Hand-over after the visit to a catalogue house that sells to technical colleges and to schools for rescue and bomb-disposal staff.

They want a radio-controlled tracked robot of the 60 cm class with a six-axis servo arm, gripper included. Trainees drive it in halls and yards, carry loads on its deck and pick up small objects. They expect to sell 200 a year.

**What it must do**
- Carry 80 kg spread over the free deck, and turn on the spot with it on a hall floor.
- Drive at 0.3 m/s or more, and clear a 50 mm obstacle between the tracks.
- Lift 0.2 kg at full stretch, take objects up to 45 mm wide, and pick them off the floor 100 mm ahead of its front.
- Show the driver the view ahead and the view over the gripper, and report its position outdoors.
- Run a two-hour lesson at 24 V and 120 W on average. The colleges' chargers have a 5.5 x 2.1 mm barrel plug.

**Limits**
- Chassis no more than 700 x 520 mm, to fit a car boot; 25 kg at most, for two people to lift.
- Outdoor use, with showers and grit.
- One stop button takes the power off tracks and arm. Stopped on a 1:12 ramp, fully loaded, the robot must not run away.
- A 12 mm test finger must not reach the arm's drives.
- Some lessons use the chassis alone, so the arm must come off in five minutes with hand tools.

**Money**
The catalogue price has to stay under 4,500 dollars, which leaves us about 1,800 for parts and labour.

**Who makes it**
We're a small machine-building firm with the usual metalworking, welding and assembly shop. Nearby suppliers do casting, moulding in plastic and rubber, extrusion, gear cutting, printing, stamping, heat treatment, plating, painting and circuit boards.

# The design

**What a loaded turn asks**

The hardest duty is turning on the spot with 80 kg aboard. I allow 22 kg for the robot, so 1,001 N stands on the tracks. With 384 mm of ground contact, tracks 370 mm apart and a friction of 0.7, each track must push 0.7 × 1,001 × 384 / (4 × 370) = 182 N. At the belt's 33 mm pitch radius that is 6.0 N m, or about 6.7 with a tenth lost in the belt. A 24 V, 100 W gearmotor with a 78:1 planetary gear gives 7 N m rated and 12 N m at the driver's current limit. At 100 rpm, ten belt pitches of 20.7 mm a turn make 0.345 m/s.

**Two motors set the width**

The motors could lie lengthwise, but each would then need a bevel gear. Laid across the tail they drive directly. Each is 121 mm long, and end to end they fit a 270 mm hull with 23 mm between them. Two 90 mm belts, 5 mm off the walls, bring the width to 460 mm.

**Keeping belt pull off the gearbox**

A sprocket on the motor's own 8 mm shaft would sit 50 mm outside the wall. At 12 N m the belt pulls with 12 / 0.033 = 364 N, which bends that shaft to about 360 MPa before any preload. So the sprocket gets its own 15 mm shaft of stainless 420, in two sealed 6802 bearings. The outer bearing reaches into the dished inner rim, only 24.5 mm from the sprocket's middle, and the stress there falls to 27 MPa. The bearing housing's spigot passes through the wall and carries the motor, so one turned piece lines up motor and shaft.

**Laying and tightening an endless belt**

Each side has four road wheels, an idler and a top roller. Springs would add pivots and cost to a machine that moves at walking pace or less, so the wheels are rigid. Every station has two 50 mm discs, one on each side of a pair of 8 mm aluminium plates. The discs run 1 mm outside the belt's central drive bars, which guide them.

The whole frame slides on two M8 bolts in slots with 40 mm of travel. At 15 N m each bolt clamps with about 9.4 kN, so the pair holds some 2.8 kN by friction at 0.15. I expect about 1 kN of belt pull, preload included. There is no jack screw; the fitter pushes the frame forward and tightens.

**A hull for 80 kg**

An aluminium hull would be lighter, but 25 kg leaves room for steel, which is cheaper and welds easily. One 1.5 mm strip forms nose, floor and tail, and two 2 mm sides close it. The floor lies 62 mm above ground. Two 18 mm bars cross the hull and carry the track frames, so the bending from the overhung tracks goes into the bars and not into the thin walls.

The deck is 2 mm steel over a rib. Spread over the free part behind the arm, about 210 x 226 mm, 785 N bends it to roughly 105 MPa (0.5 q b²/t², with b = 226 mm).

**A turret that spares its servo**

At full stretch the arm and its load tip the turret with about 2.6 N m. On a servo's 6 mm spindle that alone is 120 MPa, and every knock adds to it. So a 70 x 90 mm thin-section bearing on a drum carries the arm. The servo inside turns it through a loose acetal disc with four crosswise slots. At the 3.5 N m peak each dowel takes 3.5 / (2 × 0.019) = 92 N, and the servo carries torque only.

**The shoulder needs gears, the elbow does not**

The links are 180 and 130 mm, and the closed fingertips lie 130 mm beyond the wrist. With estimated masses of 0.33, 0.22 and 0.18 kg for upper arm, forearm and hand, and 0.2 kg in the jaws, the joints hold:

| Joint | Needed, N m | Rated, N m |
|---|---|---|
| Shoulder | 2.3 | 3.2 |
| Elbow | 0.9 | 1.2 |
| Wrist | 0.3 | 0.8 |

The 5 N m shoulder servo driving directly would be rated at about 2.1 N m, which is too little. Module 1 gears of 22, 24 and 36 teeth raise that to 3.2. Elbow and wrist drive directly, each with a small bearing opposite the horn. Two folded guards close the ring round the shoulder gears, 1 mm from the arm plates and 5 mm from the cheeks.

**Jaws that stay parallel**

Simple pivoting jaws would meet a 45 mm object at an angle and tend to push it out. A 32 mm crank and a link of the same length carry each finger, so the pads stay parallel from 0 to 50 mm. Two 20-tooth gears join the cranks. Closing stops at 0.25 N m, about 4 N on each pad near shut; 0.2 kg then needs a friction of only 0.25.

Left open, these gears would be within reach of a 12 mm test finger. A cover milled from acetal shuts them in under the tray, from behind, from the sides and from below. The cranks swing out through windows 6 mm high in its sides and a mouth 11 mm high in front, whose edge lies 15 mm ahead of the teeth and, at its slanted corners, 13 mm from them. The cover weighs 13 g and goes on last, with two long screws that also hold the tray.

**Making two hundred a year**

Most flat and folded pieces are laser-cut, because 200 a year pays for no press tools. Most round pieces are turned from bar or tube, but not the wheels: 24 a robot is 4,800 a year, and the price aim won't stand turning them all. They are moulded in acetal with 2.5 mm walls, eight ribs and 1° of draft. Only the bearing seat is bored afterwards. Tracks, servos, gearmotors, radios, cameras and converters are bought.

**Power, stop and leads**

A 24 V, 12 Ah pack lies low between the cross bars: 288 Wh / 120 W = 2.4 h. The stop button drops two relays. One cuts the supply to tracks and arm; the other shorts the motors, which brakes them. Each servo has its own fuse.

All arm leads meet in one 19-pole plug on the deck, and those for the links run along them with slack at each joint. Leads to the deck have loops that let it rise 150 mm before they are unplugged.

**Building it and getting back in**

The hull is welded and coated first. Then come bearing housings, motors and sprockets, then the track frames and belts. The electronics plate and the battery go in from above, and the wired deck closes the hull. The arm is built on its own base. The elbow servo's screws are tightened last, once pivot and horn seat hold it in line.

There is no hatch: reaching the battery means 19 deck screws. Daily charging uses the rear socket.

**Check against the brief**

- Deck load 80 kg: met by calculation when spread, with 105 MPa against the steel's yield of 235; a small footprint is to be tested.
- Turn on the spot: not shown yet. At a guessed friction of 0.7 it takes 6.7 N m against 7 rated. That is a thin margin; a grippier floor draws on the 12 N m peak. The friction is to be measured, and the motor's time at peak worked out.
- Speed: met, 0.345 m/s. Clearance: met, 62 mm.
- Arm load 0.2 kg: met at every joint on estimated masses. Opening: met, 50 mm.
- Floor pick-up: met. At the shoulder's lower stop the elbow stands 218 mm up and 30 mm ahead of the front; 244 mm of forearm and open hand then reach the floor 140 mm ahead.
- Two cameras and position: fitted on the robot; the handset with its screen is still to be chosen. The 4 W video transmitter needs a licence in many countries; the buyer must tell us where he sells, and a weaker one may have to replace it.
- Run time: met with a new pack, 2.4 h; one that has aged below 83% of its capacity falls short and must be replaced. Charger plug: met, the socket is 5.5 x 2.1 mm.
- Chassis size: met, 620 x 460 mm before the brakes widen it. Mass: estimated at 22 kg against 25, without the brakes and the wider hull; to be worked out with them and weighed.
- Showers and grit: to be tested. The deck is sealed and the floor drains, but the toggle switches still need rubber boots. Plain servos would let rain and grit into their gears, so all six are ordered sealed to IP65. That may make them dearer and larger; the suppliers have yet to confirm price and size.
- Stop button: met, as one relay cuts both supplies, but the arm sinks without power. That stays open: shoulder and elbow need brakes or a counterbalance, unless the buyer, who is still to be asked, allows it.
- Ramp: missed. The shorted motors let the robot creep, so it needs a chock. I left out holding brakes for price, which can't stand with 102 kg on a slope. Each gearmotor needs a spring-applied brake that closes when its supply drops, and a wider hull to hold it, since the second motor needs the 23 mm between them to slide in. The 520 mm limit leaves 30 mm for each brake; whether one fits that, and its price, are to be worked out.
- Test finger: met at the shoulder, with gaps of 1 and 5 mm, and at the gripper too: the openings in its gear cover are 6 and 11 mm high against the finger's 12, and the teeth lie at least 13 mm behind the higher one.
- Arm removal: four screws and one plug; time to be tested.
- Price: not costed. Parts and labour, brakes included, must be added up against the 1,800 dollars before release.

The hand can also reach hull and tracks within its joint ranges. So the controller must work out from the joints' targets where the hand will be, and refuse any target that brings it within 15 mm of them. That function is still to be written.

I haven't yet put the brakes into the model that follows. They hold up its release, and so do the controller's missing function and every point that the list above leaves open, such as the sinking arm, the loaded turn, the price and the suppliers' word on the sealed servos.

design.py (build123d, millimetres) builds the pieces and their assembly, and ends with product, the parts list, where each made piece names the folder of its shop programs. Its other words: bodies: what moves as one, the first standing still; joins: how the copies of a body hold; joints: a tree, each at 0 in the pose drawn; loops: pins that close a linkage; couples: gears, screws, belts and cables; cables: drawn only; order: each copy with the way it comes from, and how far; show: about six seconds of the product at work; carries: the load of its use; yearly: how many are made in a year; spec: the ratings, loads, sizes and flows of such a product; turn: leaves its place by turning; drives: what moves each axis; tools: tool points with their payload. Part 1 of 4:

FILE: design.py
"""Tracked robot, 60 cm class, with a six-axis servo arm. The arm end is the front (-x); the left side is -y."""
from math import acos, asin, atan2, cos, degrees, dist, hypot, pi, radians, sin, sqrt, tan

from build123d import *


# ---------------------------------------------------------------- standards
PITCH = {2: 0.4, 2.5: 0.45, 3: 0.5, 4: 0.7, 5: 0.8, 6: 1, 8: 1.25}
CORE = {2: 1.6, 2.5: 2.05, 3: 2.5, 4: 3.3, 5: 4.2, 6: 5, 8: 6.8}
CLEAR = {2: 2.4, 2.5: 2.9, 3: 3.4, 4: 4.5, 5: 5.5, 6: 6.6, 8: 9}
CLINCH = {3: (4.2, 6.3, 1.5), 4: (5.4, 7.9, 2), 5: (6.4, 8.7, 2)}  # shank, body, height
STANDOFF_D = {3: 4.2, 4: 7.1}
BEARINGS = {"684": (4, 9, 4, 5.6), "698": (8, 19, 6, 11.5), "608": (8, 22, 7, 12.5),  # bore, outside, width, inner ring
            "6801": (12, 21, 5, 14.9), "6802": (15, 24, 5, 17.9), "6814": (70, 90, 10, 78)}
WASHERS = {2: (5, 2.2, 0.3), 3: (7, 3.2, 0.5), 4: (9, 4.3, 0.8), 8: (15, 8.4, 1.6)}  # ISO 7089, and ISO 7092 for M8: outside, bore, thickness
SUNK_M3, CBORE_M3 = 6.8, 6  # for ISO 10642 and ISO 4762
CLOSE_M2, CLOSE_M3 = 2.2, 3.1  # holes in which the screws locate
BEND_R = 2
LEAD_IN = 0.4
SLIP = 0.02  # comes off a shaft that slides into its seat
PRESS = 0.01  # comes off a bearing's seat in metal
FLOAT = 0.1  # end play that keeps a pair of bearings from being squeezed

# ---------------------------------------------------------------- hull
OVERALL_L, OVERALL_W = 620, 460
HULL_W, HULL_FRONT, HULL_REAR, HULL_FLOOR = 270, -285, 290, 62
DECK_TOP, DECK_T, SIDE_T, BELLY_T = 180, 2, 2, 1.5
GASKET_T, GASKET_SQUEEZE = 1, 0.2
DECK_UNDER = DECK_TOP - DECK_T
HULL_TOP, HULL_INSIDE, FLOOR_TOP = DECK_UNDER - GASKET_T + GASKET_SQUEEZE, HULL_W / 2 - SIDE_T, HULL_FLOOR + BELLY_T
GLACIS = 25
CHIN, TAIL_BEVEL = 20, 39  # lower bevels
DECK_FRONT = HULL_FRONT + GLACIS
FLANGE_W, REAR_FLANGE_W, RELIEF = 22, 38, 2
HULL_SECTION = [(DECK_FRONT, HULL_TOP), (HULL_FRONT, HULL_TOP - GLACIS), (HULL_FRONT, HULL_FLOOR + CHIN), (HULL_FRONT + CHIN, HULL_FLOOR),
                (HULL_REAR - TAIL_BEVEL, HULL_FLOOR), (HULL_REAR, HULL_FLOOR + TAIL_BEVEL), (HULL_REAR, HULL_TOP)]
RIB_X, RIB_REACH, RIB_DEPTH = 123, 12, 28  # rib under the middle row of screws
TRIM_L, TRIM_H, TRIM_WALL, TRIM_GAP = 250, 8, 1.5, SIDE_T - 0.2  # edge trim on the rib
WEEP_HOLES, WEEP_D = [(-250, 0), (235, 0)], 5  # drain the floor at both ends
DECK_SIDE_Y, DECK_ROW_Y = 123, (-75, 0, 75)
SIDE_SCREW_X, CORNER_SCREW_X, FRONT_ROW_X, REAR_ROW_X = (-142, -37, 67, 161), 261, -249, 279
SIDE_SCREWS = [(x, s * DECK_SIDE_Y) for s in (-1, 1) for x in SIDE_SCREW_X]
BELLY_SCREWS = [(x, y) for x in (FRONT_ROW_X, REAR_ROW_X) for y in DECK_ROW_Y] + [(CORNER_SCREW_X, s * DECK_SIDE_Y) for s in (-1, 1)]
RIB_SCREWS = [(RIB_X, y) for y in DECK_ROW_Y]
BRACKET_Y, BRACKET_T, BRACKET_TOP = 105, 4, 176
MEMBER_D = 18  # cross members
TOGGLE_X, TOGGLE_Z = (174, 228), 157
EARTH_AT = (189, 75)  # the screw in the left wall that bonds the hull to the battery's minus
STOP_AT, JACK_AT = (-20, 130), (55, 145)  # y, z on the rear wall
ANTENNAS, ANTENNA_L, ANTENNA_D = [(246, -100), (246, 100)], 166, 13
MAST_AT, MAST_D, MAST_BORE, MAST_TOP, MAST_FOOT_H, MAST_FLOOR = (184, -60), 6, 3, 326, 42, 3
SPARE_HOLE, LED_AT = (170, 0), (196, 0)
LAMP_Y, LAMP_DOWN = 30, 15  # the lamp's stud, measured straight down from the glacis' top edge
FRONT_CAMERA_AT, CAMERA_D, CAMERA_L, CAMERA_SCREWS = (-214, 217), 42, 30, [(-5, 10), (5, 10)]
CAMERA_FOOT = [(-232, -10), (-232, 10)]
GLAND_AT, GLAND_D, GLAND_PITCH, CAMERA_LEAD, LAMP_LEAD = (-223, 35), 16, 6, 3, 4  # for the leads of front camera and lamp
LAMP_PLUG_AT, LAMP_PLUG_WAY, LAMP_PLUG_D, LAMP_PLUG_L = (-282, 62, 209), (-5, 3, -4), 6, 12

# ---------------------------------------------------------------- running gear
TRACK_W, BAND_T, TREAD_H, CORD = 90, 4.5, 2.5, 2
TRACK_Y = (OVERALL_W - TRACK_W) / 2
LUGS, LUG_H, LUG_FOOT, LUG_TIP, BAR_W, GUIDE_FROM, GUIDE_W = 60, 5, 7, 3, 34, 33.5, 7
WHEEL_D, WHEEL_W, WHEEL_GRIP, BOW_R = 50, 12, 0.1, 125
LIP_D, LIP_H = 18.4, 0.8  # the bearing snaps in behind this lip
WHEEL_WALL, WHEEL_HUB_D, WHEEL_HUB_Z, WHEEL_BORE, WHEEL_RIBS, WHEEL_RIB_T, DRAFT = 2.5, 23, 3.5, 16, 8, 1.2, 1  # cored from the inner face
WHEEL_Z, WHEEL_X, WHEEL_PITCH = WHEEL_D / 2 + BAND_T + TREAD_H, -208, 128
ROAD_WHEELS = [(WHEEL_X + k * WHEEL_PITCH, WHEEL_Z) for k in range(4)]
IDLER, ROLLER, SPROCKET = (-259, 99), (-46, 111), (235, 101)
STATIONS = [*ROAD_WHEELS, IDLER, ROLLER]
PLATE_T, PLATE_GAP, PLATE_BOTTOM, PLATE_TOP, LOBE_R = 8, 18, 35, 109, 10
PLATE_SHOULDER_X, PLATE_TAIL = 78, (186, 53)
SLOT_X, SLOT_Z, SLOT_TRAVEL, SLOT_W, SLOT_DEPTH = (-160, 95), 76, 40, 16, 5
SLOT_THROAT = 8.4  # ISO 273 fine, so that washer and cross member bear on all the metal they can
TIE_AT, TIE_BORE, TIE_DEPTH, DRAIN_AT, DRAIN_D = (4, 98), 17, 4, (-29, 46), 12
PLATE_FACE = PLATE_GAP / 2 + PLATE_T  # from the middle of the track
WHEEL_FACE = PLATE_FACE + 1 + WHEEL_W
WHEEL_BEARING_AT = WHEEL_FACE - LIP_H - BEARINGS["698"][2]
AXLE_D, AXLE_COLLAR = BEARINGS["698"][0], 12
AXLE_CLEAR = AXLE_D + 0.3  # the inner plate locates the axles, and the outer one is clamped where it finds them
SPACER_BORE, SLEEVE_D, SLEEVE_BORE = AXLE_D + 0.2, 18, 8.5
MEMBER_L = 2 * (TRACK_Y - PLATE_FACE)
SPROCKET_D, SPROCKET_W, SPROCKET_TEETH, POCKET_R, POCKET_DEPTH = 62, 24, 10, 4.5, 6
RIM_W, RIM_DISH_D, RIM_DISH, SHIM_T = WHEEL_W, 50, 9, 1
RIM_SEAT = WHEEL_FACE - RIM_DISH  # where the sprocket's stack is clamped, from the middle of the track
SHAFT_D, KEY_W, KEY_L, KEY_DEPTH = BEARINGS["6802"][0], 5, 20, 3  # key to DIN 6885
HOUSING_D, HOUSING_L, INNER_BEARING_AT = 46, TRACK_Y - RIM_SEAT - SHIM_T - HULL_W / 2, 4
HOUSING_FLANGE_D, HOUSING_FLANGE_T, HOUSING_PCD = 60, 4.5, 53  # the flange stays inside the belt's edge
SPIGOT_D, SPIGOT_L = 43, 2.5  # the housing reaches through the wall and carries the gearmotor
MOTOR_D, MOTOR_L, MOTOR_PILOT, MOTOR_PILOT_L, MOTOR_PCD, MOTOR_SHAFT, MOTOR_KEY = 42, 121, 25, 3, 35, 8, 3  # 42 mm planetary gearmotor
COLLAR_AT, CAP_D, CAP_H, CAP_CBORE = 1.5, 19, 10, (12, 6)

# ---------------------------------------------------------------- inside the hull
BATTERY_X, BATTERY_SIZE, STRAP_W, STUD_Y, PAD_T, PAD_SQUEEZE = -103, (84, 180, 70), 40, 102, 8, 2.6
SHELF_FROM, SHELF_TO, SHELF_W, SHELF_T, SHELF_POST = -55, 205, 210, 3, 30
SHELF_Z = HULL_FLOOR + SHELF_POST
SHELF_TOP = SHELF_Z + SHELF_T
SHELF_POSTS = [(x, y) for x in (-40, 195) for y in (-95, 95)]
SHELF_WINDOWS = [(4, 52, 92, 52), (5, -52, 60, 54), (88, -78, 50, 32), (97, 72, 24, 40), (160, 66, 36, 34), (165, 0, 34, 54)]  # x, y, length, width
BOARD_AT, BOARD_L, BOARD_W, BOARD_T, BOARD_POST = (4, 52), 112, 72, 1.6, 12
BOARD_HOLES = [(a * (BOARD_L / 2 - 4), b * (BOARD_W / 2 - 4)) for a in (-1, 1) for b in (-1, 1)]
BOARD_PLUGS = {"power": (-35, -29.5), "servos": (-12, 5), "logic": (-5, 31), "coils": (0, -29.5),
               "receiver": (48, 19), "mast": (48, 4), "driver": (48, -11), "led": (36, -29)}
EAR_T = 3
MODULES = {  # place on the equipment plate, and screw holes
    "Motor driver": ((165, 0), [(a * 25, b * 34) for a in (-1, 1) for b in (-1, 1)]),
    "Servo converter": ((5, -52), [(0, -37), (0, 37)]),
    "Video converter": ((88, 14), [(-24, 0), (24, 0)]),
    "Terminal block": ((88, -32), [(-31, 0), (31, 0)]),
    "Fuse block": ((88, -78), [(-33, 0), (33, 0)]),
    "Relay": ((160, -90), [(-19, 0), (19, 0)]),
    "Brake relay": ((165, -57), [(-30, 0), (30, 0)]),
    "Receiver": ((97, 72), [(0, -27), (0, 27)]),
    "Video transmitter": ((160, 66), [(-26, 0), (26, 0)])}
FUSES = {"main": -18, "charge": -6, "video": 6, "servos": 18}
MODULE_SCREWS = [(x + a, y + b) for (x, y), holes in MODULES.values() for a, b in holes]

# ---------------------------------------------------------------- turntable
TURN_X = -143
BASE_LIFT, BASE_T, BASE_FEET, BASE_FOOT_R, BASE_WAIST = 3, 4, (80, 73), 8, 50
BASE_TOP = DECK_TOP + BASE_LIFT + BASE_T
FEET = [(a * BASE_FEET[0], b * BASE_FEET[1]) for a in (-1, 1) for b in (-1, 1)]
PLUG_AT, SOCKET_D, SOCKET_BARREL_D, SOCKET_FLANGE_D, PLUG_FROM, PLUG_TO = (-50, -47), 19, 20, 22, 9, 62  # circular connector of size 20; heights from the deck
PLUG_BOSS_D, GROMMET_D, GROMMET_ANGLE, GROMMET_Z = 38, 8, 210, 14
DRUM_D, DRUM_BORE, DRUM_H, DRUM_PCD = 92, 80, 49, 86
RING_D, RING_T, RING_BORE, RING_PCD = 114, 4, 86, 102
REGISTER, DRUM_HAUNCH, SLEW_EDGE = 2.7, 3, 0.6  # the bearing's seat, the cone that backs it under the flange, and the bearing's corners
SLEW_Z = BASE_TOP + DRUM_H - REGISTER  # underside of the turntable bearing
RING_GAP, RING_SPACER = BEARINGS["6814"][2] - REGISTER, 7  # the screws draw the ring down on to the spacers, and it holds the bearing as a disc spring would
HUB_D, HUB_H, HUB_RECESS_D, HUB_RECESS, KEEPER_PCD, KEEPER_T = 84, 16, 54, 9, 64, 0.8
HUB_TOP = SLEW_Z + HUB_H
SERVO_L, SERVO_W, SERVO_H, SERVO_EARS_L, SERVO_EAR_Z, SERVO_EAR_T, SERVO_HORN_Z = 40.3, 20, 36.6, 53.6, 26.6, 2.5, 47.6  # standard servo
SERVO_HOLES = [(x, y) for x in (-34, 14) for y in (-5, 5)]  # 48 x 10, about the spline
HORN_D, HORN_PCD, SMALL_HORN_D, SMALL_HORN_PCD, HORN_T = 20, 14, 16, 12, 3
SEAM_W, SEAM_DEPTH, SERVO_LID = 0.4, 0.3, 6  # where the parts of a servo's case meet
PILLAR_H, PILLAR_T, PILLAR_THREAD, SERVO_ROOM = 25, 6, 7, 0.5  # two lengths of flat bar carry the servo, whose bottom dips into the base
# An Oldham coupling: two dowels in the horn's arm and two in the hub, crosswise in the slots of a loose disc. The servo gives torque and takes no side load
DOG_AT, DOG_D, DOG_TRAVEL, DOG_PLAY, HUB_DOG_L, ARM_DOG_L = 19, 6, 2, 0.05, 14, 8
DOG_HOLE = DOG_D - 0.02  # reamed for ISO 2338 m6 dowels, which only their press keeps from dropping into the drum
HUB_DOGS, ARM_DOGS = [(0, s * DOG_AT) for s in (-1, 1)], [(s * DOG_AT, 0) for s in (-1, 1)]
DRIVE_ARM_T, COUPLING_D, COUPLING_BORE, COUPLING_T = 4, 51, 23, 4

# ---------------------------------------------------------------- shoulder; x from the turntable's axis, y up from the hub
BLOCK_FROM, BLOCK_TO, BLOCK_W, BLOCK_H = -31, 41, 30, 12
BLOCK_BOLTS, CHEEK_SCREWS = (-20, 24), [(-26, 6), (36, 6)]
CHEEK_T, CHEEK_R, CHEEK_TOP = 5, 17, 52
PIVOT, PINION = (-40, 57), (-9, 27)
BIG_SERVO, BIG_SERVO_HOLES, SERVO_CORNER = (48, 24, 40), [(-20, 0), (44, -6), (44, 6)], 1.5
SERVO_SOCKET_X, SERVO_SOCKET = -11, (4, 20, 2)  # on the shoulder servo's back
GEAR_Z, IDLER_Z, PINION_Z, GEAR_W, BACKLASH = 36, 24, 22, 8, 0.08  # module 1
SPLINE_TEETH, SPLINE_D, SPLINE_ROOT = 15, 7.6, 6.6
PINION_NECK, PINION_BORE = 14, 9.5  # the pinion's hollow journal
IDLER_PIN_D, IDLER_SPIGOT_D = 8, 6
BEARING_FLANGE_D, BEARING_FLANGE_T = 25, 1.5  # F608
# Two guards close a ring round the three gears, 1.5 from the teeth, 1 from the arm's plates and 5 from the cheeks
GUARD_R, GUARD_W, GUARD_T, GUARD_CORNER = GEAR_Z / 2 + 2.5, 20, 1.5, 12
GUARD_FRONT, GUARD_TOP, GUARD_BACK = PIVOT[0] - GUARD_R, PIVOT[1] + GUARD_R, 4.5
GUARD_PATH = [(GUARD_FRONT, 52), (GUARD_FRONT, GUARD_TOP - GUARD_CORNER), (GUARD_FRONT + GUARD_CORNER, GUARD_TOP), (-36, GUARD_TOP), (-2.5, 62), (GUARD_BACK, 54),
              (GUARD_BACK, BLOCK_H), (19, BLOCK_H)]
FRONT_GUARD_PATH = [(BLOCK_FROM, 3), (BLOCK_FROM, 19), (GUARD_FRONT - GUARD_T, 50), (GUARD_FRONT - GUARD_T, 63)]
GUARD_SCREWS = [(14.5, y) for y in (-5, 5)]  # on the block's top
FRONT_GUARD_SCREWS = [(z, 8) for z in (-3.5, 3.5)]  # across and up the block's front
GUARD_LAP, GUARD_LAP_HOLE = (-5, 58.5), 4  # across and up: the screw that joins the guards, beside the big gear

# ---------------------------------------------------------------- arm; each link has x along it, y to its underside and z to the left
UPPER_L, UPPER_ANGLE, FORE_L, FORE_ANGLE, HAND_ANGLE = 180, 129.5, 130, 222, 226
ARM_GAP, ARM_T, ARM_HUB_D, ARM_PILOT, ARM_PCD = 22, 3, 28, 12, 21
ARM_POSTS = [(46, 9), (84, 5), (122, 0)]
DISC_D, DISC_PCD, SPACER_L = 22, 16, 10
DISC_SINK, DISC_RELIEF_D, DISC_RELIEF = 1.2, 7.5, 0.5  # the elbow's disc is centred in a recess of the left plate
PIVOT_D, PIVOT_L, PIVOT_HOLE, PIVOT_END = BEARINGS["684"][0] - SLIP / 2, 16, 3.97, 12  # the elbow's dowel, 4 h8, and where it ends left of the middle
ROOT_TAIL, ROOT_LIP, ROOT_NOSE, ROOT_H, ROOT_NOSE_H, ROOT_W, ROOT_RECESS_D, ROOT_BOLTS = 43, 6, 30, 26, 23, 20, 23, (17, 25.5)
ELBOW_HORN = ARM_GAP / 2 + ARM_T + SPACER_L + SERVO_EAR_Z + SERVO_EAR_T - SERVO_HORN_Z  # the horn's face, right of the middle
TUBE_D, TUBE_BORE, TUBE_FROM, TUBE_FLANGE_D, TUBE_FLANGE_T, TUBE_PCD = 16, 12, 13, 30, 5, 23
TIE_X, TIE_W = (50, 72), 2.5  # cable ties on the tube
SHEET_T = 2  # all bent brackets of the arm
CLEVIS_AT, CLEVIS_W, WRIST_SERVO_H, WRIST_HALF, WRIST_THREAD = FORE_L - 36, 32, 40, 26, 7
CLEVIS_SCREWS = [(x, y) for x in (-26, -17) for y in (-6.5, 6.5)]  # about the wrist's axis
WRIST_W, ROLL_FROM, ROLL_SERVO, ROLL_HORN = 24, 13.5, (33, 20, 23), 5  # roll servo
ROLL_SCREWS = [(x, y) for x in (-18, -12) for y in (-6.5, 6.5)]
WRIST_BASE = ROLL_FROM + ROLL_SERVO[2]
TRAY_AT, TRAY_Y, TRAY_TO, TRAY_W, TRAY_NOSE_W = WRIST_BASE + ROLL_HORN, 12, 85, 58, 46
TAB_X, TAB_W, TAB_TOP = 78, 10, -30
GRIP_X, GRIP_SERVO_H, GRIP_EAR_Z, GRIP_HORN_Z = 58, 28, 18.5, 36
GRIP_GEAR_Y = TRAY_Y - SPACER_L - SERVO_EAR_T - GRIP_EAR_Z + GRIP_HORN_Z
FINGER_Z, FINGER_GEAR_T, FINGER_POST_D, FINGER_BACKLASH = 20, 3, 5, 0.15
# A crank and a link of one length carry each finger, so the pads stay parallel. The link's pins lie ahead of the crank's and further in
LINK_L, LINK_T, LINK_R, LINK_OFFSET = 32, 2.5, 3.5, (14, -6)
CRANK_CLEAR = 0.5  # between a crank's hub and the tips of the other crank's gear
CRANK_R = FINGER_Z / 2 - 1 - CRANK_CLEAR
LINK_PIN_D, LINK_PIN_HEAD, LINK_PLAY = 4, (6, 2.4), 0.1
POST_HEAD, DRIVER_SLOT = (7, 2.5), (1, 1)  # a screwdriver holds each pin and the post by this slot while its screw is tightened
FINGER_L, FINGER_R, FINGER_FACE = 40.5, 4, 11  # from the crank's pin
FINGER_T = GRIP_GEAR_Y + FINGER_GEAR_T - TRAY_Y - SHEET_T - LINK_T - 3 * LINK_PLAY
JAW_L, JAW_W, JAW_H, JAW_PAD_T = 22, 6, 10, 2
GRIP_OPENING, GRIP_POSE, GRIP_SQUEEZE = 50, 3, 1.5  # widest gap; degrees open as it stands; degrees past shut, which take up the backlash and press the pads
CRANK_SHUT, CRANK_OPEN = (degrees(asin((FINGER_FACE + JAW_PAD_T + (gap - FINGER_Z) / 2) / LINK_L)) for gap in (0, GRIP_OPENING))
CRANK_ANGLE = CRANK_SHUT + GRIP_POSE
ARM_CAMERA_AT, ARM_CAMERA_TILT, CAMERA_BRACKET_W = (42.5, -38), 14, 18
# The finger gears' cover: half its edge (x, z) from back to front, and the room under the tray for gears, cranks and their screws' heads
COVER_EDGE, COVER_WALL, COVER_FLOOR, COVER_ROOM = [(43, 30), (72, 30), (84, 18)], 2.5, 2.5, 11


# ================================================================ geometry that follows from the sizes
def polar(r, angle, about=(0, 0)):
    return about[0] + r * cos(radians(angle)), about[1] + r * sin(radians(angle))


def bearing_to(a, b):
    return degrees(atan2(b[1] - a[1], b[0] - a[0]))


def circle_of(pcd, count=4, start=45):
    return [polar(pcd / 2, start + k * 360 / count) for k in range(count)]


def meshed(phase, teeth, other_teeth, toward):
    """The angle of the first tooth of a gear that lies in the direction `toward` from one whose first tooth stands at `phase`."""
    return toward + 180 + 180 / other_teeth + (toward - phase) * teeth / other_teeth


TO_IDLER, IDLER_TO_PINION, TO_PINION = (GEAR_Z + IDLER_Z) / 2, (IDLER_Z + PINION_Z) / 2, dist(PIVOT, PINION)
GEAR_IDLER = polar(TO_IDLER, bearing_to(PIVOT, PINION) + degrees(acos((TO_IDLER**2 + TO_PINION**2 - IDLER_TO_PINION**2) / (2 * TO_IDLER * TO_PINION))), PIVOT)
IDLER_PHASE = meshed(UPPER_ANGLE, GEAR_Z, IDLER_Z, bearing_to(PIVOT, GEAR_IDLER))
PINION_PHASE = meshed(IDLER_PHASE, IDLER_Z, PINION_Z, bearing_to(GEAR_IDLER, PINION))


def bow(a, r, b, q):
    """The circle along which the stiff belt bows out on its free run from one wheel to the next."""
    near, far, span = BOW_R - r, BOW_R - q, dist(a, b)
    return polar(near, bearing_to(a, b) + degrees(acos((near**2 + span**2 - far**2) / (2 * near * span))), a), BOW_R


# The belt runs anticlockwise round these circles; it leaves each where its outward normal has the angle given.
DRIVEN, TOP, FRONT, FIRST, LAST = (SPROCKET, SPROCKET_D / 2), *((centre, WHEEL_D / 2) for centre in (ROLLER, IDLER, ROAD_WHEELS[0], ROAD_WHEELS[-1]))
LOOP = [DRIVEN, TOP, FRONT, bow(*FRONT, *FIRST), FIRST, LAST, bow(*LAST, *DRIVEN)]
LEAVES = [bearing_to(a, b) - degrees(acos(round((r - q) / dist(a, b), 12))) for (a, r), (b, q) in zip(LOOP, LOOP[1:] + LOOP[:1])]
WRAPS = [(LEAVES[k] - LEAVES[k - 1]) % 360 for k in range(len(LOOP))]
STRAIGHTS = [sqrt(round(dist(a, b) ** 2 - (r - q) ** 2, 6)) for (a, r), (b, q) in zip(LOOP, LOOP[1:] + LOOP[:1])]
BELT_L = sum(STRAIGHTS) + sum(radians(wrap) * (r + CORD) for wrap, (_, r) in zip(WRAPS, LOOP))
LUG_PITCH, SPROCKET_PHASE = BELT_L / LUGS, LEAVES[-1]


def on_belt(run):
    """The point of the belt's inner face at this distance along its cord, and the angle of the outward normal there."""
    run %= BELT_L
    for (centre, r), leaves, wrap, straight in zip(LOOP, LEAVES, WRAPS, STRAIGHTS):
        arc = radians(wrap) * (r + CORD)
        if run <= arc:
            normal = leaves - wrap + degrees(run / (r + CORD))
            return polar(r, normal, centre), normal
        if run <= arc + straight:
            return polar(run - arc, leaves + 90, polar(r, leaves, centre)), leaves
        run -= arc + straight


def facing(origin, way, x_dir=None):
    return Plane(origin=origin, x_dir=x_dir, z_dir=way).location


# ================================================================ features and sketches that many pieces share
class Round(BasePartObject):
    """A cylinder of diameter d from z0 to z1."""

    def __init__(self, d, z0, z1, mode=Mode.ADD):
        super().__init__(Solid.make_cylinder(d / 2, abs(z1 - z0), Plane.XY.offset(min(z0, z1))), mode=mode)


class Block(BasePartObject):
    """A box between two values of x, of y and of z."""

    def __init__(self, x, y, z, mode=Mode.ADD):
        super().__init__(Solid.make_box(x[1] - x[0], y[1] - y[0], z[1] - z[0], Plane((x[0], y[0], z[0]))), mode=mode)


class Drilled(BasePartObject):
    """A blind hole down from z = 0 that ends in the drill's point."""

    def __init__(self, d, depth):
        point = d / 2 / tan(radians(59))
        section = Wire.make_polygon([(0, 0, 0), (d / 2, 0, 0), (d / 2, 0, -depth), (0, 0, -depth - point)])
        super().__init__(Solid.revolve(Face(section), 360, Axis.Z), mode=Mode.SUBTRACT)


def core_depth(d, depth):
    """A tap's hole is drilled three pitches deeper than its thread."""
    return depth + 3 * PITCH[d]


class Tapped(BasePartObject):
    """A blind metric thread down from z = 0, with the tap drill's hole below it."""

    def __init__(self, d, depth):
        r, deep = CORE[d] / 2, core_depth(d, depth)
        section = Wire.make_polygon([(0, 0, 0), (d / 2, 0, 0), (d / 2, 0, -depth), (r, 0, -depth), (r, 0, -deep), (0, 0, -deep - r / tan(radians(59)))])
        super().__init__(Solid.revolve(Face(section), 360, Axis.Z), mode=Mode.SUBTRACT)


def rims(builder, *circles):
    """The circular edges about z with these (diameter, height)."""
    return [e for e in builder.edges().filter_by(GeomType.CIRCLE) if any(abs(2 * e.radius - d) < 1e-3 and (e.arc_center - Vector(0, 0, z)).length < 1e-3 for d, z in circles)]


def corners(builder, *points):
    return [v for v in builder.vertices() if any(hypot(v.X - x, v.Y - y) < 1e-3 for x, y in points)]


def bent_strip(path, t):
    """The section of a bent sheet: one face follows the path, and the metal lies to its left."""
    ways = [bearing_to(a, b) for a, b in zip(path, path[1:])]
    turns = [(b - a + 180) % 360 - 180 for a, b in zip(ways, ways[1:])]
    other = [polar(t, ways[0] + 90, path[0]), *(polar(t / cos(radians(turn / 2)), way + turn / 2 + 90, p) for p, way, turn in zip(path[1:], ways, turns)), polar(t, ways[-1] + 90, path[-1])]
    with BuildSketch() as section:
        Polygon(*path, *other[::-1], align=None)
        for near, far, turn in zip(path[1:], other[1:], turns):
            fillet(corners(section, far if turn > 0 else near), BEND_R)
            fillet(corners(section, near if turn > 0 else far), BEND_R + t)
    return section.sketch


def gear_outline(teeth, phase=0, backlash=BACKLASH):
    """Involute teeth of module 1 and 20 degrees; the first stands at `phase`."""
    pitch = teeth / 2
    base, root, tip = pitch * cos(radians(20)), pitch - 1.25, pitch + 1

    def half(r):
        pressure = acos(min(base / r, 1))
        return degrees((pi / 2 - backlash) / teeth + tan(radians(20)) - radians(20) - tan(pressure) + pressure)

    flank = (base, pitch + 0.15, tip)
    with BuildSketch() as outline:
        with BuildLine():
            for k in range(teeth):
                middle = phase + k * 360 / teeth
                for side in (-1, 1):
                    Line(polar(root, middle + side * half(base)), polar(base, middle + side * half(base)))
                    ThreePointArc(*(polar(r, middle + side * half(r)) for r in flank))
                CenterArc((0, 0), tip, middle - half(tip), 2 * half(tip))
                CenterArc((0, 0), root, middle + half(base), 360 / teeth - 2 * half(base))
        make_face()
    return outline.sketch


def spline_points(play=0):
    """The shoulder servo's 15-tooth output spline."""
    return [polar(((SPLINE_ROOT if k % 2 else SPLINE_D) - play) / 2, k * 180 / SPLINE_TEETH) for k in range(2 * SPLINE_TEETH)]


def bush(d, bore, length, edge=0):
    with BuildPart() as p:
        Round(d, 0, length)
        Hole(bore / 2)
        if edge:
            chamfer(rims(p, (d, 0), (d, length)), edge)
    return p.part


# ================================================================ hull
GLACIS_PLANE = Plane((DECK_FRONT - LAMP_DOWN, LAMP_Y, HULL_TOP - LAMP_DOWN), (1, 0, 1), (-1, 0, 1))
STOP_PLANE, JACK_PLANE = (Plane((HULL_REAR, y, z), (0, 1, 0), (1, 0, 0)) for y, z in (STOP_AT, JACK_AT))
STUDS = [(BATTERY_X, -STUD_Y), (BATTERY_X, STUD_Y)]


def make_belly():
    """Front flange, glacis, floor, rear wall and rear flange in one bent strip."""
    path = [(DECK_FRONT + FLANGE_W, HULL_TOP), *HULL_SECTION, (HULL_REAR - REAR_FLANGE_W, HULL_TOP)]
    with BuildPart() as p:
        extrude(Plane.XZ * bent_strip(path, BELLY_T), amount=HULL_INSIDE, both=True)
        with Locations([(x, y, HULL_TOP) for x, y in BELLY_SCREWS]):
            Hole(CLINCH[5][0] / 2, BELLY_T)
        with Locations([(x, y, HULL_FLOOR) for x, y in SHELF_POSTS]):
            Hole(STANDOFF_D[4] / 2, BELLY_T)
        with Locations([(x, y, HULL_FLOOR) for x, y in STUDS]):
            Hole(4 / 2, BELLY_T)
        with Locations([(x, y, HULL_FLOOR) for x, y in WEEP_HOLES]):
            Hole(WEEP_D / 2, BELLY_T)
        for plane, d in ((GLACIS_PLANE, 8.2), (STOP_PLANE, 16.2), (JACK_PLANE, 8.2)):
            with Locations(plane):
                Hole(d / 2, BELLY_T + 1)
    return p.part


def hull_side(holes):
    """x along the hull, y up, the outer face at z = 0."""
    start, end = DECK_FRONT + FLANGE_W + RELIEF, HULL_REAR - REAR_FLANGE_W - RELIEF
    foot = HULL_TOP - BEND_R - SIDE_T - 1
    with BuildPart() as p:
        with BuildSketch() as wall:
            Polygon(*HULL_SECTION, align=None)
            fillet(wall.vertices(), BEND_R + BELLY_T)
            with Locations((start, foot)):
                Rectangle(end - start, FLANGE_W, align=Align.MIN, mode=Mode.SUBTRACT)
            with Locations((start - RELIEF / 2, HULL_TOP), (end + RELIEF / 2, HULL_TOP)):
                SlotCenterToCenter(2 * (HULL_TOP - foot), RELIEF, rotation=90, mode=Mode.SUBTRACT)
            with Locations([(x, SLOT_Z) for x in SLOT_X]):
                Circle(MEMBER_D / 2 + 0.1, mode=Mode.SUBTRACT)
            with Locations(SPROCKET):
                Circle(SPIGOT_D / 2 + 0.1, mode=Mode.SUBTRACT)
                with Locations(circle_of(HOUSING_PCD)):
                    Circle(CLEAR[4] / 2, mode=Mode.SUBTRACT)
            for d, place in holes:
                with Locations(place):
                    Circle(d / 2, mode=Mode.SUBTRACT)
        extrude(amount=-SIDE_T)
        extrude(Plane.YZ.offset(start) * bent_strip([(HULL_TOP, -FLANGE_W), (HULL_TOP, 0), (foot, 0)], SIDE_T), amount=end - start, dir=(1, 0, 0))
        with Locations([facing((x, HULL_TOP, DECK_SIDE_Y - HULL_W / 2), (0, 1, 0)) for x in SIDE_SCREW_X]):
            Hole(CLINCH[5][0] / 2, SIDE_T)
    return p.part


def make_left_side():
    return hull_side([(CLEAR[4], EARTH_AT), *((12.2, (x, TOGGLE_Z)) for x in TOGGLE_X)])


def make_right_side():
    with BuildPart() as p:
        add(hull_side(()))  # no switches
        mirror(about=Plane.XY, mode=Mode.REPLACE)
    return p.part


def make_rib():
    """An angle under the deck; its web reaches under the side flanges to the walls."""
    with BuildPart() as p:
        extrude(Plane.XZ * bent_strip([(RIB_REACH, -RIB_DEPTH), (RIB_REACH, 0), (-RIB_REACH, 0)], SIDE_T), amount=HULL_INSIDE, both=True)
        for y in ((-HULL_W / 2, FLANGE_W - HULL_W / 2), (HULL_W / 2 - FLANGE_W, HULL_W / 2)):
            Block((-RIB_REACH, RIB_REACH), y, (-8, 0), Mode.SUBTRACT)
        with Locations([(0, y) for y in DECK_ROW_Y]):
            Hole(CLINCH[5][0] / 2)
    return p.part


def make_edge_trim():
    """Grips the rib's lower edge, which is at z = 0, and keeps it from the leads"""
    half = SIDE_T / 2 + TRIM_WALL
    with BuildPart() as p:
        Block((-half, half), (-TRIM_L / 2, TRIM_L / 2), (-TRIM_WALL, TRIM_H - TRIM_WALL))
        fillet(p.edges().filter_by(Axis.Y).group_by(Axis.Z)[0], TRIM_WALL)
        Block((-TRIM_GAP / 2, TRIM_GAP / 2), (-TRIM_L / 2, TRIM_L / 2), (0, TRIM_H), Mode.SUBTRACT)
    return p.part


def corner_bracket(outline, rounded, slots, slot_l, slot_w):
    with BuildPart() as p:
        with BuildSketch() as plate:
            Polygon(*outline, align=None)
            fillet(corners(plate, *rounded), 3)
            with Locations(slots):
                SlotOverall(slot_l, slot_w, rotation=90, mode=Mode.SUBTRACT)
        extrude(amount=BRACKET_T / 2, both=True)
    return p.part


def make_front_bracket():
    """x from the front wall, y the height above the ground."""
    out, low, knee = -OVERALL_L / 2 - HULL_FRONT, HULL_FLOOR + CHIN + 2, HULL_TOP - GLACIS
    outline = [(out, BRACKET_TOP), (out, low), (0, low), (0, knee), (16, knee + 16), (9, BRACKET_TOP)]
    return corner_bracket(outline, [outline[0], outline[1], outline[5]], [(out + 9, 107), (out + 9, 152)], 37, 7)


def make_rear_bracket():
    out, low, high = OVERALL_L / 2 - HULL_REAR, HULL_FLOOR + TAIL_BEVEL + 1, BRACKET_TOP - 1
    outline = [(0, high), (0, low), (out, low), (out, high)]
    return corner_bracket(outline, outline[2:], [(out - 7.5, 121), (out - 7.5, 156)], 30, 6)


MEMBER_THREAD = 20


def make_cross_member():
    with BuildPart() as p:
        Round(MEMBER_D, -MEMBER_L / 2, MEMBER_L / 2)
        chamfer(p.edges().filter_by(GeomType.CIRCLE), 0.5)
        with Locations([facing((0, 0, s * MEMBER_L / 2), (0, 0, s)) for s in (-1, 1)]):
            Tapped(8, MEMBER_THREAD)
    return p.part


DECK_NUTS = [(TURN_X + x, y) for x, y in FEET] + CAMERA_FOOT


def make_deck():
    holes = [(CLEAR[5] + 0.5, SIDE_SCREWS + BELLY_SCREWS + RIB_SCREWS), (CLINCH[4][0], DECK_NUTS), (6.5, ANTENNAS), (10.2, [MAST_AT, SPARE_HOLE]), (3.1, [LED_AT]),
             (SOCKET_D + 0.3, [(TURN_X + PLUG_AT[0], PLUG_AT[1])]), (GLAND_D + 0.3, [GLAND_AT])]
    with BuildPart() as p:
        with BuildSketch() as plate:
            with Locations((DECK_FRONT, 0)):
                RectangleRounded(HULL_REAR - DECK_FRONT, HULL_W, 3, align=(Align.MIN, Align.CENTER))
            for d, places in holes:
                with Locations(places):
                    Circle(d / 2, mode=Mode.SUBTRACT)
        extrude(amount=DECK_T)
    return p.part


def make_deck_gasket():
    """Stuck under the deck; it covers the flanges and the rib, and so surrounds every deck screw"""
    bays = [(DECK_FRONT + FLANGE_W, RIB_X - RIB_REACH), (RIB_X + RIB_REACH, HULL_REAR - REAR_FLANGE_W)]
    with BuildPart() as p:
        with BuildSketch() as sheet:
            with Locations((DECK_FRONT, 0)):
                RectangleRounded(HULL_REAR - DECK_FRONT, HULL_W, 3, align=(Align.MIN, Align.CENTER))
            for start, end in bays:
                with Locations((start, 0)):
                    RectangleRounded(end - start, HULL_W - 2 * FLANGE_W, 3, align=(Align.MIN, Align.CENTER), mode=Mode.SUBTRACT)
            with Locations(SIDE_SCREWS + BELLY_SCREWS + RIB_SCREWS):
                Circle(CLEAR[5] / 2, mode=Mode.SUBTRACT)
        extrude(amount=GASKET_T)
    return p.part


# ================================================================ running gear
def plate_outline(axle_hole):
    """The wheels' axles sit in lobes that the wheels hide"""
    front = bearing_to(IDLER, ROAD_WHEELS[0]) - 90
    with BuildSketch() as outline:
        Polygon((IDLER[0], PLATE_TOP), polar(LOBE_R, front, IDLER), polar(LOBE_R, front, ROAD_WHEELS[0]), (WHEEL_X, WHEEL_Z), (WHEEL_X, PLATE_BOTTOM),
                (PLATE_TAIL[0], PLATE_BOTTOM), PLATE_TAIL, (PLATE_SHOULDER_X, PLATE_TOP), align=None)
        with Locations((PLATE_TAIL[0], WHEEL_Z)):
            Rectangle(LOBE_R, LOBE_R, align=(Align.MAX, Align.MIN))
        with Locations(STATIONS):
            Circle(LOBE_R)
        roots = [v for v in outline.vertices() if min(abs(v.Y - PLATE_BOTTOM), abs(v.Y - PLATE_TOP)) < 1e-3 and WHEEL_X < v.X < PLATE_TAIL[0] - 1]
        fillet(roots + corners(outline, PLATE_TAIL), 4)
        with Locations(STATIONS):
            Circle(axle_hole / 2, mode=Mode.SUBTRACT)
        with Locations([(x, SLOT_Z) for x in SLOT_X]):
            SlotCenterToCenter(SLOT_TRAVEL, SLOT_THROAT, mode=Mode.SUBTRACT)
    return outline.sketch


def make_left_plate():
    """The outer plate of a track frame. Its stepped slots let the frame slide forward to tension the belt."""
    with BuildPart() as p:
        extrude(plate_outline(AXLE_CLEAR), amount=PLATE_T, dir=(0, 0, 1))
        with BuildSketch(Plane.XY.offset(PLATE_T)):
            with Locations([(x, SLOT_Z) for x in SLOT_X]):
                SlotCenterToCenter(SLOT_TRAVEL, SLOT_W)
        extrude(amount=-SLOT_DEPTH, mode=Mode.SUBTRACT)
        with Locations((*TIE_AT, PLATE_T)):
            CounterBoreHole(CLEAR[8] / 2, TIE_BORE / 2, TIE_DEPTH)
        with Locations(DRAIN_AT):
            Hole(DRAIN_D / 2)
    return p.part


def make_right_plate():
    with BuildPart() as p:
        add(make_left_plate())
        mirror(about=Plane.XY, mode=Mode.REPLACE)
    return p.part


def make_inner_plate():
    """Carries the axles' inner ends and bears on the cross members"""
    with BuildPart() as p:
        extrude(plate_outline(AXLE_D), amount=PLATE_T, dir=(0, 0, 1))
        with BuildSketch():
            for x, y, w, h in ((-72, 73, 100, 48), (28, 68, 62, 32), (-210, 82, 30, 34)):
                with Locations((x, y)):
                    RectangleRounded(w, h, 12)
        extrude(amount=PLATE_T, mode=Mode.SUBTRACT)
        with Locations(TIE_AT):
            Hole(8 / 2)
    return p.part


AXLE_END, AXLE_THREAD = WHEEL_FACE - LIP_H - 0.5, 10


def make_axle():
    """Its collar spaces the two plates; each end screw clamps bearing, spacer and plate against it"""
    with BuildPart() as p:
        Round(AXLE_COLLAR, -PLATE_GAP / 2, PLATE_GAP / 2)
        Round(AXLE_D - SLIP, -AXLE_END, AXLE_END)
        chamfer(rims(p, *((d, s * z) for s in (-1, 1) for d, z in ((AXLE_D - SLIP, AXLE_END), (AXLE_COLLAR, PLATE_GAP / 2)))), LEAD_IN)
        with Locations([facing((0, 0, s * AXLE_END), (0, 0, s)) for s in (-1, 1)]):
            Tapped(5, AXLE_THREAD)
    return p.part


def make_wheel():
    """Moulded: a plain outer face with the bearing's seat, and ribs between hub and tread behind it."""
    _, outside, width, _ = BEARINGS["698"]
    slope, tread, seat, web = tan(radians(DRAFT)), WHEEL_D / 2, (outside - WHEEL_GRIP) / 2, WHEEL_W - WHEEL_WALL
    inside, hub, rib_h = tread - WHEEL_WALL, WHEEL_HUB_D / 2, web - WHEEL_HUB_Z
    crown, roots = (tread - slope * WHEEL_W, WHEEL_W), [(inside - slope * web, web), (hub + slope * rib_h, web)]
    lip, behind, floor = LIP_D / 2, WHEEL_W - LIP_H, WHEEL_W - LIP_H - width
    with BuildPart() as p:
        with BuildSketch(Plane.XZ) as section:
            Polygon((tread, 0), crown, (lip, WHEEL_W), (lip, behind), (seat, behind - (seat - lip)), (seat, floor), (WHEEL_BORE / 2, floor), (WHEEL_BORE / 2, WHEEL_HUB_Z),
                    (hub, WHEEL_HUB_Z), *roots[::-1], (inside, 0), align=None)
            fillet(corners(section, crown), 1.5)
            fillet(corners(section, *roots), 0.7)
            chamfer(corners(section, (lip, WHEEL_W)), LEAD_IN)
        revolve(axis=Axis.Z)
        with BuildSketch(*(Plane((*polar(hub - 1, angle), web + 0.5), (*polar(1, angle - 90), 0), (*polar(1, angle), 0)) for angle in range(0, 360, 360 // WHEEL_RIBS))):
            Trapezoid(WHEEL_RIB_T, rib_h, 90 - DRAFT, align=(Align.CENTER, Align.MIN))
        extrude(amount=inside - hub + 2)
    return p.part


def make_wheel_spacer():
    return bush(11, SPACER_BORE, WHEEL_BEARING_AT - PLATE_FACE)


def make_plate_sleeve():
    return bush(SLEEVE_D, SLEEVE_BORE, PLATE_GAP, LEAD_IN)


def belt_face(out):
    """All that lies within the belt's inner face, grown by `out`."""
    with BuildSketch() as inside:
        with BuildLine():
            for k, (centre, r) in enumerate(LOOP):
                following, q = LOOP[(k + 1) % len(LOOP)]
                CenterArc(centre, r + out, LEAVES[k] - WRAPS[k], WRAPS[k])
                if STRAIGHTS[k]:
                    Line(polar(r + out, LEAVES[k], centre), polar(q + out, LEAVES[k], following))
        make_face()
    return inside.sketch


def make_track():
    """A bought endless rubber track: central drive bars, two rows of guide lugs, two staggered rows of U-shaped treads.
    The bars' ends meet the wheels before the lugs do, so steering presses each wheel's solid shoulder on its bearing."""
    lugs = [Location(point, normal + 90) for point, normal in (on_belt(k * LUG_PITCH) for k in range(LUGS))]
    half_tread = [(0, 1.5), (15.5, 11), (13.5, 41), (10, 41), (11.8, 13), (0, 5.5)]
    tread = half_tread + [(-x, y) for x, y in half_tread[-2:0:-1]]
    seats = [Plane((*point, 0), (*polar(1, normal + (90 if k % 2 else -90)), 0), (*polar(1, normal), 0)) for k, (point, normal) in enumerate(on_belt((k + 0.3) * LUG_PITCH) for k in range(LUGS))]
    with BuildPart() as p:
        with BuildSketch(*seats):
            Polygon(*tread, align=None)
        extrude(amount=BAND_T + TREAD_H + 1)
        extrude(belt_face(BAND_T + TREAD_H), amount=TRACK_W / 2, both=True, mode=Mode.INTERSECT)
        extrude(belt_face(BAND_T), amount=TRACK_W / 2, both=True)
        extrude(belt_face(0), amount=TRACK_W / 2, both=True, mode=Mode.SUBTRACT)
        for z, width in ((-BAR_W / 2, BAR_W), (GUIDE_FROM, GUIDE_W), (-GUIDE_FROM - GUIDE_W, GUIDE_W)):
            with BuildSketch(Plane.XY.offset(z)):
                with Locations(lugs):
                    Polygon((-LUG_FOOT / 2, -0.6), (LUG_FOOT / 2, -0.6), (LUG_TIP / 2, LUG_H), (-LUG_TIP / 2, LUG_H), align=None)
            extrude(amount=width)
    return p.part


KEYWAY_TO = SHAFT_D / 2 + 2.3  # DIN 6885


def sprocket_outline():
    with BuildSketch() as outline:
        Circle(SPROCKET_D / 2)
        with PolarLocations(SPROCKET_D / 2 - POCKET_DEPTH + POCKET_R, SPROCKET_TEETH):
            with Locations((POCKET_R, 0)):
                SlotCenterToCenter(2 * POCKET_R, 2 * POCKET_R, mode=Mode.SUBTRACT)
        fillet([v for v in outline.vertices() if hypot(v.X, v.Y) > SPROCKET_D / 2 - 1e-3], 0.8)
    return outline.sketch


def make_sprocket():
    """Its pockets take the belt's drive bars"""
    with BuildPart() as p:
        extrude(sprocket_outline(), amount=SPROCKET_W / 2, both=True)
        Hole(SHAFT_D / 2)
        chamfer(rims(p, (SHAFT_D, -SPROCKET_W / 2), (SHAFT_D, SPROCKET_W / 2)), LEAD_IN)
        Block((0, KEYWAY_TO), (-KEY_W / 2, KEY_W / 2), (-SPROCKET_W, SPROCKET_W), Mode.SUBTRACT)
    return p.part


def make_sprocket_rim():
    """A dished disc that carries the belt beside the sprocket; z from the middle of the track."""
    with BuildPart() as p:
        Round(SPROCKET_D, WHEEL_FACE - RIM_W, WHEEL_FACE)
        Round(28, SPROCKET_W / 2, WHEEL_FACE - RIM_W)
        Round(RIM_DISH_D, RIM_SEAT, WHEEL_FACE, Mode.SUBTRACT)
        Hole(SHAFT_D / 2)
        chamfer(rims(p, (SPROCKET_D, WHEEL_FACE), (SPROCKET_D, WHEEL_FACE - RIM_W), (RIM_DISH_D, WHEEL_FACE)), 0.8)
    return p.part


def make_sprocket_cap():
    with BuildPart() as p:
        Round(CAP_D, 0, CAP_H)
        with Locations((0, 0, CAP_H)):
            CounterBoreHole(CLEAR[6] / 2, CAP_CBORE[0] / 2, CAP_CBORE[1])
        chamfer(rims(p, (CAP_D, CAP_H)), LEAD_IN)
    return p.part


SHAFT_END, SHAFT_SOCKET, SHAFT_KEYWAY, SHAFT_THREAD = TRACK_Y + RIM_SEAT - 0.5 - HULL_W / 2, 19, 12, 14
MOTOR_KEYWAY_TO, KEY_AT, KEYSEAT_L = MOTOR_SHAFT / 2 + 1.4, TRACK_Y - HULL_W / 2, KEY_L + 0.2


def make_drive_shaft():
    """z from the hull's outer face. The gearmotor's keyed shaft enters its inner end"""
    with BuildPart() as p:
        Round(17.6, COLLAR_AT, INNER_BEARING_AT)
        Round(SHAFT_D - SLIP / 2, INNER_BEARING_AT, SHAFT_END)
        with Locations(facing((0, 0, COLLAR_AT), (0, 0, -1))):
            Drilled(MOTOR_SHAFT, SHAFT_SOCKET)
        with Locations((0, 0, SHAFT_END)):
            Tapped(6, SHAFT_THREAD)
        chamfer(rims(p, (SHAFT_D - SLIP / 2, SHAFT_END), (MOTOR_SHAFT, COLLAR_AT)), LEAD_IN)
        Block((0, MOTOR_KEYWAY_TO), (-MOTOR_KEY / 2, MOTOR_KEY / 2), (0, COLLAR_AT + SHAFT_KEYWAY), Mode.SUBTRACT)
        with BuildSketch(Plane((SHAFT_D / 2 - KEY_DEPTH, 0, KEY_AT), (0, 0, 1), (1, 0, 0))):
            SlotOverall(KEYSEAT_L, KEY_W)
        extrude(amount=KEY_DEPTH, mode=Mode.SUBTRACT)
    return p.part


def make_key():
    with BuildPart() as p:
        with BuildSketch(Plane((0, 0, 0), (0, 0, 1), (1, 0, 0))):
            SlotOverall(KEY_L, KEY_W)
        extrude(amount=KEY_W)
    return p.part


HOUSING_SEAT, HOUSING_BORE, HOUSING_CBORE_D, HOUSING_CBORE = BEARINGS["6802"][1] - PRESS, 21, 7.5, 12
PILOT_FLOOR = MOTOR_PILOT_L + 0.5 - SPIGOT_L

def make_bearing_housing():
    """Its spigot stands in the wall and takes the gearmotor's pilot and four screws; its flange spreads the belt's pull over the wall"""
    width = BEARINGS["6802"][2]
    with BuildPart() as p:
        Round(HOUSING_D, 0, HOUSING_L)
        Round(HOUSING_FLANGE_D, 0, HOUSING_FLANGE_T)
        Round(SPIGOT_D, -SPIGOT_L, 0)
        Hole(HOUSING_BORE / 2)
        Round(MOTOR_PILOT, -SPIGOT_L, PILOT_FLOOR, Mode.SUBTRACT)
        with Locations((0, 0, PILOT_FLOOR)):
            Cone(MOTOR_PILOT / 2, HOUSING_SEAT / 2, 1, align=(Align.CENTER, Align.CENTER, Align.MIN), mode=Mode.SUBTRACT)
        Round(HOUSING_SEAT, 0, INNER_BEARING_AT + width, Mode.SUBTRACT)
        Round(HOUSING_SEAT, HOUSING_L - width - FLOAT, HOUSING_L, Mode.SUBTRACT)
        chamfer(rims(p, (SPIGOT_D, -SPIGOT_L), (MOTOR_PILOT, -SPIGOT_L), (HOUSING_FLANGE_D, 0), (HOUSING_FLANGE_D, HOUSING_FLANGE_T), (HOUSING_D, HOUSING_L), (HOUSING_SEAT, HOUSING_L)), LEAD_IN)
        with Locations([(x, y, HOUSING_L) for x, y in circle_of(MOTOR_PCD)]):
            CounterBoreHole(CLEAR[4] / 2, HOUSING_CBORE_D / 2, HOUSING_CBORE)
        with Locations(circle_of(HOUSING_PCD)):
            Hole(4 / 2)
    return p.part


def make_bearing_spacer():
    return bush(17.6, SHAFT_D + 0.1, HOUSING_L - INNER_BEARING_AT - 2 * BEARINGS["6802"][2])


def make_gearmotor():
    """Its mounting face is at z = 0: three planetary stages, motor and encoder cap lie below."""
    gear, cap = -46, 13 - MOTOR_L
    with BuildPart() as p:
        Round(MOTOR_D, gear, 0)
        Round(MOTOR_D + 2, cap + 10, gear - 4)
        Round(MOTOR_D - 1, cap, gear)
        Round(MOTOR_D, -MOTOR_L, cap)
        Round(MOTOR_PILOT - 0.05, 0, MOTOR_PILOT_L)
        chamfer(rims(p, (MOTOR_D, -MOTOR_L)), 2)
        Round(MOTOR_SHAFT + 0.1, -15, MOTOR_PILOT_L, Mode.SUBTRACT)
        with Locations(circle_of(MOTOR_PCD)):
            Round(4, -9, 0, Mode.SUBTRACT)
        Block((-MOTOR_D / 2 - 4, 0), (-7, 7), (cap - 10, cap - 2))
    return p.part


def make_gearmotor_shaft():
    with BuildPart() as p:
        Round(MOTOR_SHAFT - SLIP, -14.9, 20)
        chamfer(rims(p, (MOTOR_SHAFT - SLIP, 20)), 0.5)
        Block((0, MOTOR_SHAFT / 2 + 1.2), (-(MOTOR_KEY - SLIP) / 2, (MOTOR_KEY - SLIP) / 2), (4, 15.5))
    return p.part


# ================================================================ battery and electronics
def make_battery():
    with BuildPart() as p:
        Box(*BATTERY_SIZE, align=(Align.CENTER, Align.CENTER, Align.MIN))
        fillet(p.edges().filter_by(Axis.Y), 4)
        Block((24, 36), (-78, -60), (BATTERY_SIZE[2], BATTERY_SIZE[2] + 8))
        Block((24, 32), (56, 68), (BATTERY_SIZE[2], BATTERY_SIZE[2] + 6))
    return p.part


def make_battery_tray():
    half, lip = BATTERY_SIZE[0] / 2 + 0.5 + BELLY_T, 16
    with BuildPart() as p:
        extrude(Plane.XZ * bent_strip([(-half, lip), (-half, 0), (half, 0), (half, lip)], BELLY_T), amount=STUD_Y + 9, both=True)
        with Locations((0, -STUD_Y), (0, STUD_Y)):
            Hole(5 / 2)
    return p.part


def make_battery_strap():
    half, high, foot = BATTERY_SIZE[1] / 2 + 1, BATTERY_SIZE[2] + PAD_T - PAD_SQUEEZE, STUD_Y + 9
    with BuildPart() as p:
        extrude(Plane.YZ * bent_strip([(-foot, 0), (-half, 0), (-half, high), (half, high), (half, 0), (foot, 0)], BELLY_T), amount=STRAP_W / 2, both=True)
        with Locations((0, -STUD_Y), (0, STUD_Y)):
            Hole(5.5 / 2)
    return p.part


def make_battery_pad():
    with BuildPart() as p:
        Box(STRAP_W - 4, BATTERY_SIZE[1] - 20, PAD_T, align=(Align.CENTER, Align.CENTER, Align.MIN))
    return p.part


BOARD_POSTS = [(BOARD_AT[0] + x, BOARD_AT[1] + y) for x, y in BOARD_HOLES]


def make_equipment_plate():
    with BuildPart() as p:
        with BuildSketch():
            with Locations((SHELF_FROM, 0)):
                RectangleRounded(SHELF_TO - SHELF_FROM, SHELF_W, 5, align=(Align.MIN, Align.CENTER))
            for x, y, length, width in SHELF_WINDOWS:
                with Locations((x, y)):
                    RectangleRounded(length, width, 6, mode=Mode.SUBTRACT)
        extrude(amount=SHELF_T)
        for d, places in ((5, SHELF_POSTS), (STANDOFF_D[3], BOARD_POSTS), (3, MODULE_SCREWS)):
            with Locations(places):
                Hole(d / 2)
    return p.part


def make_control_board():
    """Talks with the handset, pulses and fuses the six servos and measures their currents, watches battery and stop button, commands the motor driver and latches the relays."""
    with BuildPart() as p:
        Box(BOARD_L, BOARD_W, BOARD_T, align=(Align.CENTER, Align.CENTER, Align.MIN))
        with Locations(BOARD_HOLES):
            Hole(3.2 / 2)
    return p.part


def module(name, foot, case, fins=0, terminals=()):
    """A bought module: a foot with screw holes, a case, cooling fins, and terminals (x, y, length, width, height)."""
    with BuildPart() as p:
        with BuildSketch():
            RectangleRounded(*foot, 2)
            with Locations(MODULES[name][1]):
                Circle(CLEAR[3] / 2, mode=Mode.SUBTRACT)
        extrude(amount=EAR_T)
        with BuildSketch():
            RectangleRounded(*case[:2], 1.5)
        extrude(amount=case[2])
        if fins:
            with Locations((0, 0, case[2])), GridLocations(case[0] / (fins + 1), 0, fins, 1):
                Box(case[0] / (fins + 1) - 2, case[1], 14, mode=Mode.SUBTRACT)
        for x, y, length, width, height in terminals:
            with Locations((x, y)):
                Box(length, width, height, align=(Align.CENTER, Align.CENTER, Align.MIN))
    return p.part


def make_motor_driver():
    return module("Motor driver", (60, 76), (30, 56, 22), 6, [(23, 0, 12, 56, 17), (-24, 0, 8, 24, 13)])


def make_servo_converter():
    return module("Servo converter", (74, 84), (74, 62, 32), 11)


def make_video_converter():
    return module("Video converter", (58, 32), (38, 32, 18), 6)


def make_terminal_block():
    return module("Terminal block", (72, 22), (52, 22, 17), 5)


def make_fuse_block():
    return module("Fuse block", (76, 44), (56, 44, 14), terminals=[(x, 0, 5, 19, 26) for x in FUSES.values()])


def make_relay():
    return module("Relay", (48, 28), (28, 28, 26), terminals=[(x, y, 0.8, 6.3, 36) for x in (-8, 8) for y in (-7, 7)])


def make_brake_relay():
    return module("Brake relay", (68, 34), (50, 34, 24), terminals=[(x, y, 0.8, 6.3, 32) for x in (-18, -6, 6, 18) for y in (-8, 8)])


def make_receiver():
    return module("Receiver", (32, 64), (32, 44, 14))


def make_video_transmitter():
    return module("Video transmitter", (62, 42), (42, 42, 18), 7)


# ================================================================ switches, lamp, antennas, mast, cameras
def make_toggle():
    """12 mm bush; the wall's outer face is at z = 0."""
    with BuildPart() as p:
        Block((-14, 14), (-8, 8), (-SIDE_T - 18, -SIDE_T))
        with Locations((-9, 0), (9, 0)):
            Block((-3, 3), (-0.4, 0.4), (-SIDE_T - 26, -SIDE_T - 18))
        Round(12, -SIDE_T, 6)
        Round(7, 4, 6, Mode.SUBTRACT)
        with Locations(Location((0, 0, 2), (12, 0, 0))):
            Cone(1.8, 2.8, 15, align=(Align.CENTER, Align.CENTER, Align.MIN))
            with Locations((0, 0, 15)):
                Sphere(2.9)
    return p.part


def make_stop_button():
    """16 mm bush, latching mushroom head"""
    with BuildPart() as p:
        Round(16, -14, 0)
        Round(14, -28, -14)
        Round(20, 0, 5)
        Round(13, 5, 10)
        Round(30, 10, 19)
        fillet(rims(p, (30, 19)), 6)
    return p.part


def make_charge_socket():
    """5.5 x 2.1 barrel socket"""
    with BuildPart() as p:
        Round(6.5, -13, -8)
        Round(8, -8, 0)
        Round(10, 0, 2)
        Round(5.7, -7, 2, Mode.SUBTRACT)
        Round(2, -7, 0)
    return p.part


def make_socket_cap():
    """Pushed over the charge socket's flange"""
    with BuildPart() as p:
        Round(13, 0, 4)
        fillet(rims(p, (13, 4)), 1)
        Round(9.7, 0, 2, Mode.SUBTRACT)
        Block((-3, 3), (0, 12), (2.5, 4))
    return p.part


LAMP_CENTRE = (-1, 0, 30)  # from the foot of its stud, with the neck upright


def make_lamp():
    """A finned LED lamp on an M8 stud; its neck is set at 45 degrees, so that it looks ahead from the glacis."""
    upright = Rot(0, 45, 0)
    with BuildPart() as p:
        Round(8, -11, 0)
        Round(13, 0, 6)
        with Locations(upright * Pos(-4.5, 0, 3.5)):
            Round(7, 0, 14)
        with Locations(upright * facing(LAMP_CENTRE, (-1, 0, 0))):
            Round(34, 5, 11)
            Round(29, 10, 11, Mode.SUBTRACT)
            Round(20, -10, 5)
            for z in (-10, -6.5, -3, 0.5):
                Round(32, z, z + 1.5)
    return p.part


def make_lamp_plug():
    """Both halves of the plug in the lamp's lead, which is parted to take the deck off."""
    with BuildPart() as p:
        Round(LAMP_PLUG_D, -LAMP_PLUG_L / 2, LAMP_PLUG_L / 2)
        chamfer(p.edges().filter_by(GeomType.CIRCLE), 0.5)
        Round(LAMP_PLUG_D + 1, -1, 1)
        Hole(LAMP_LEAD / 2)
    return p.part
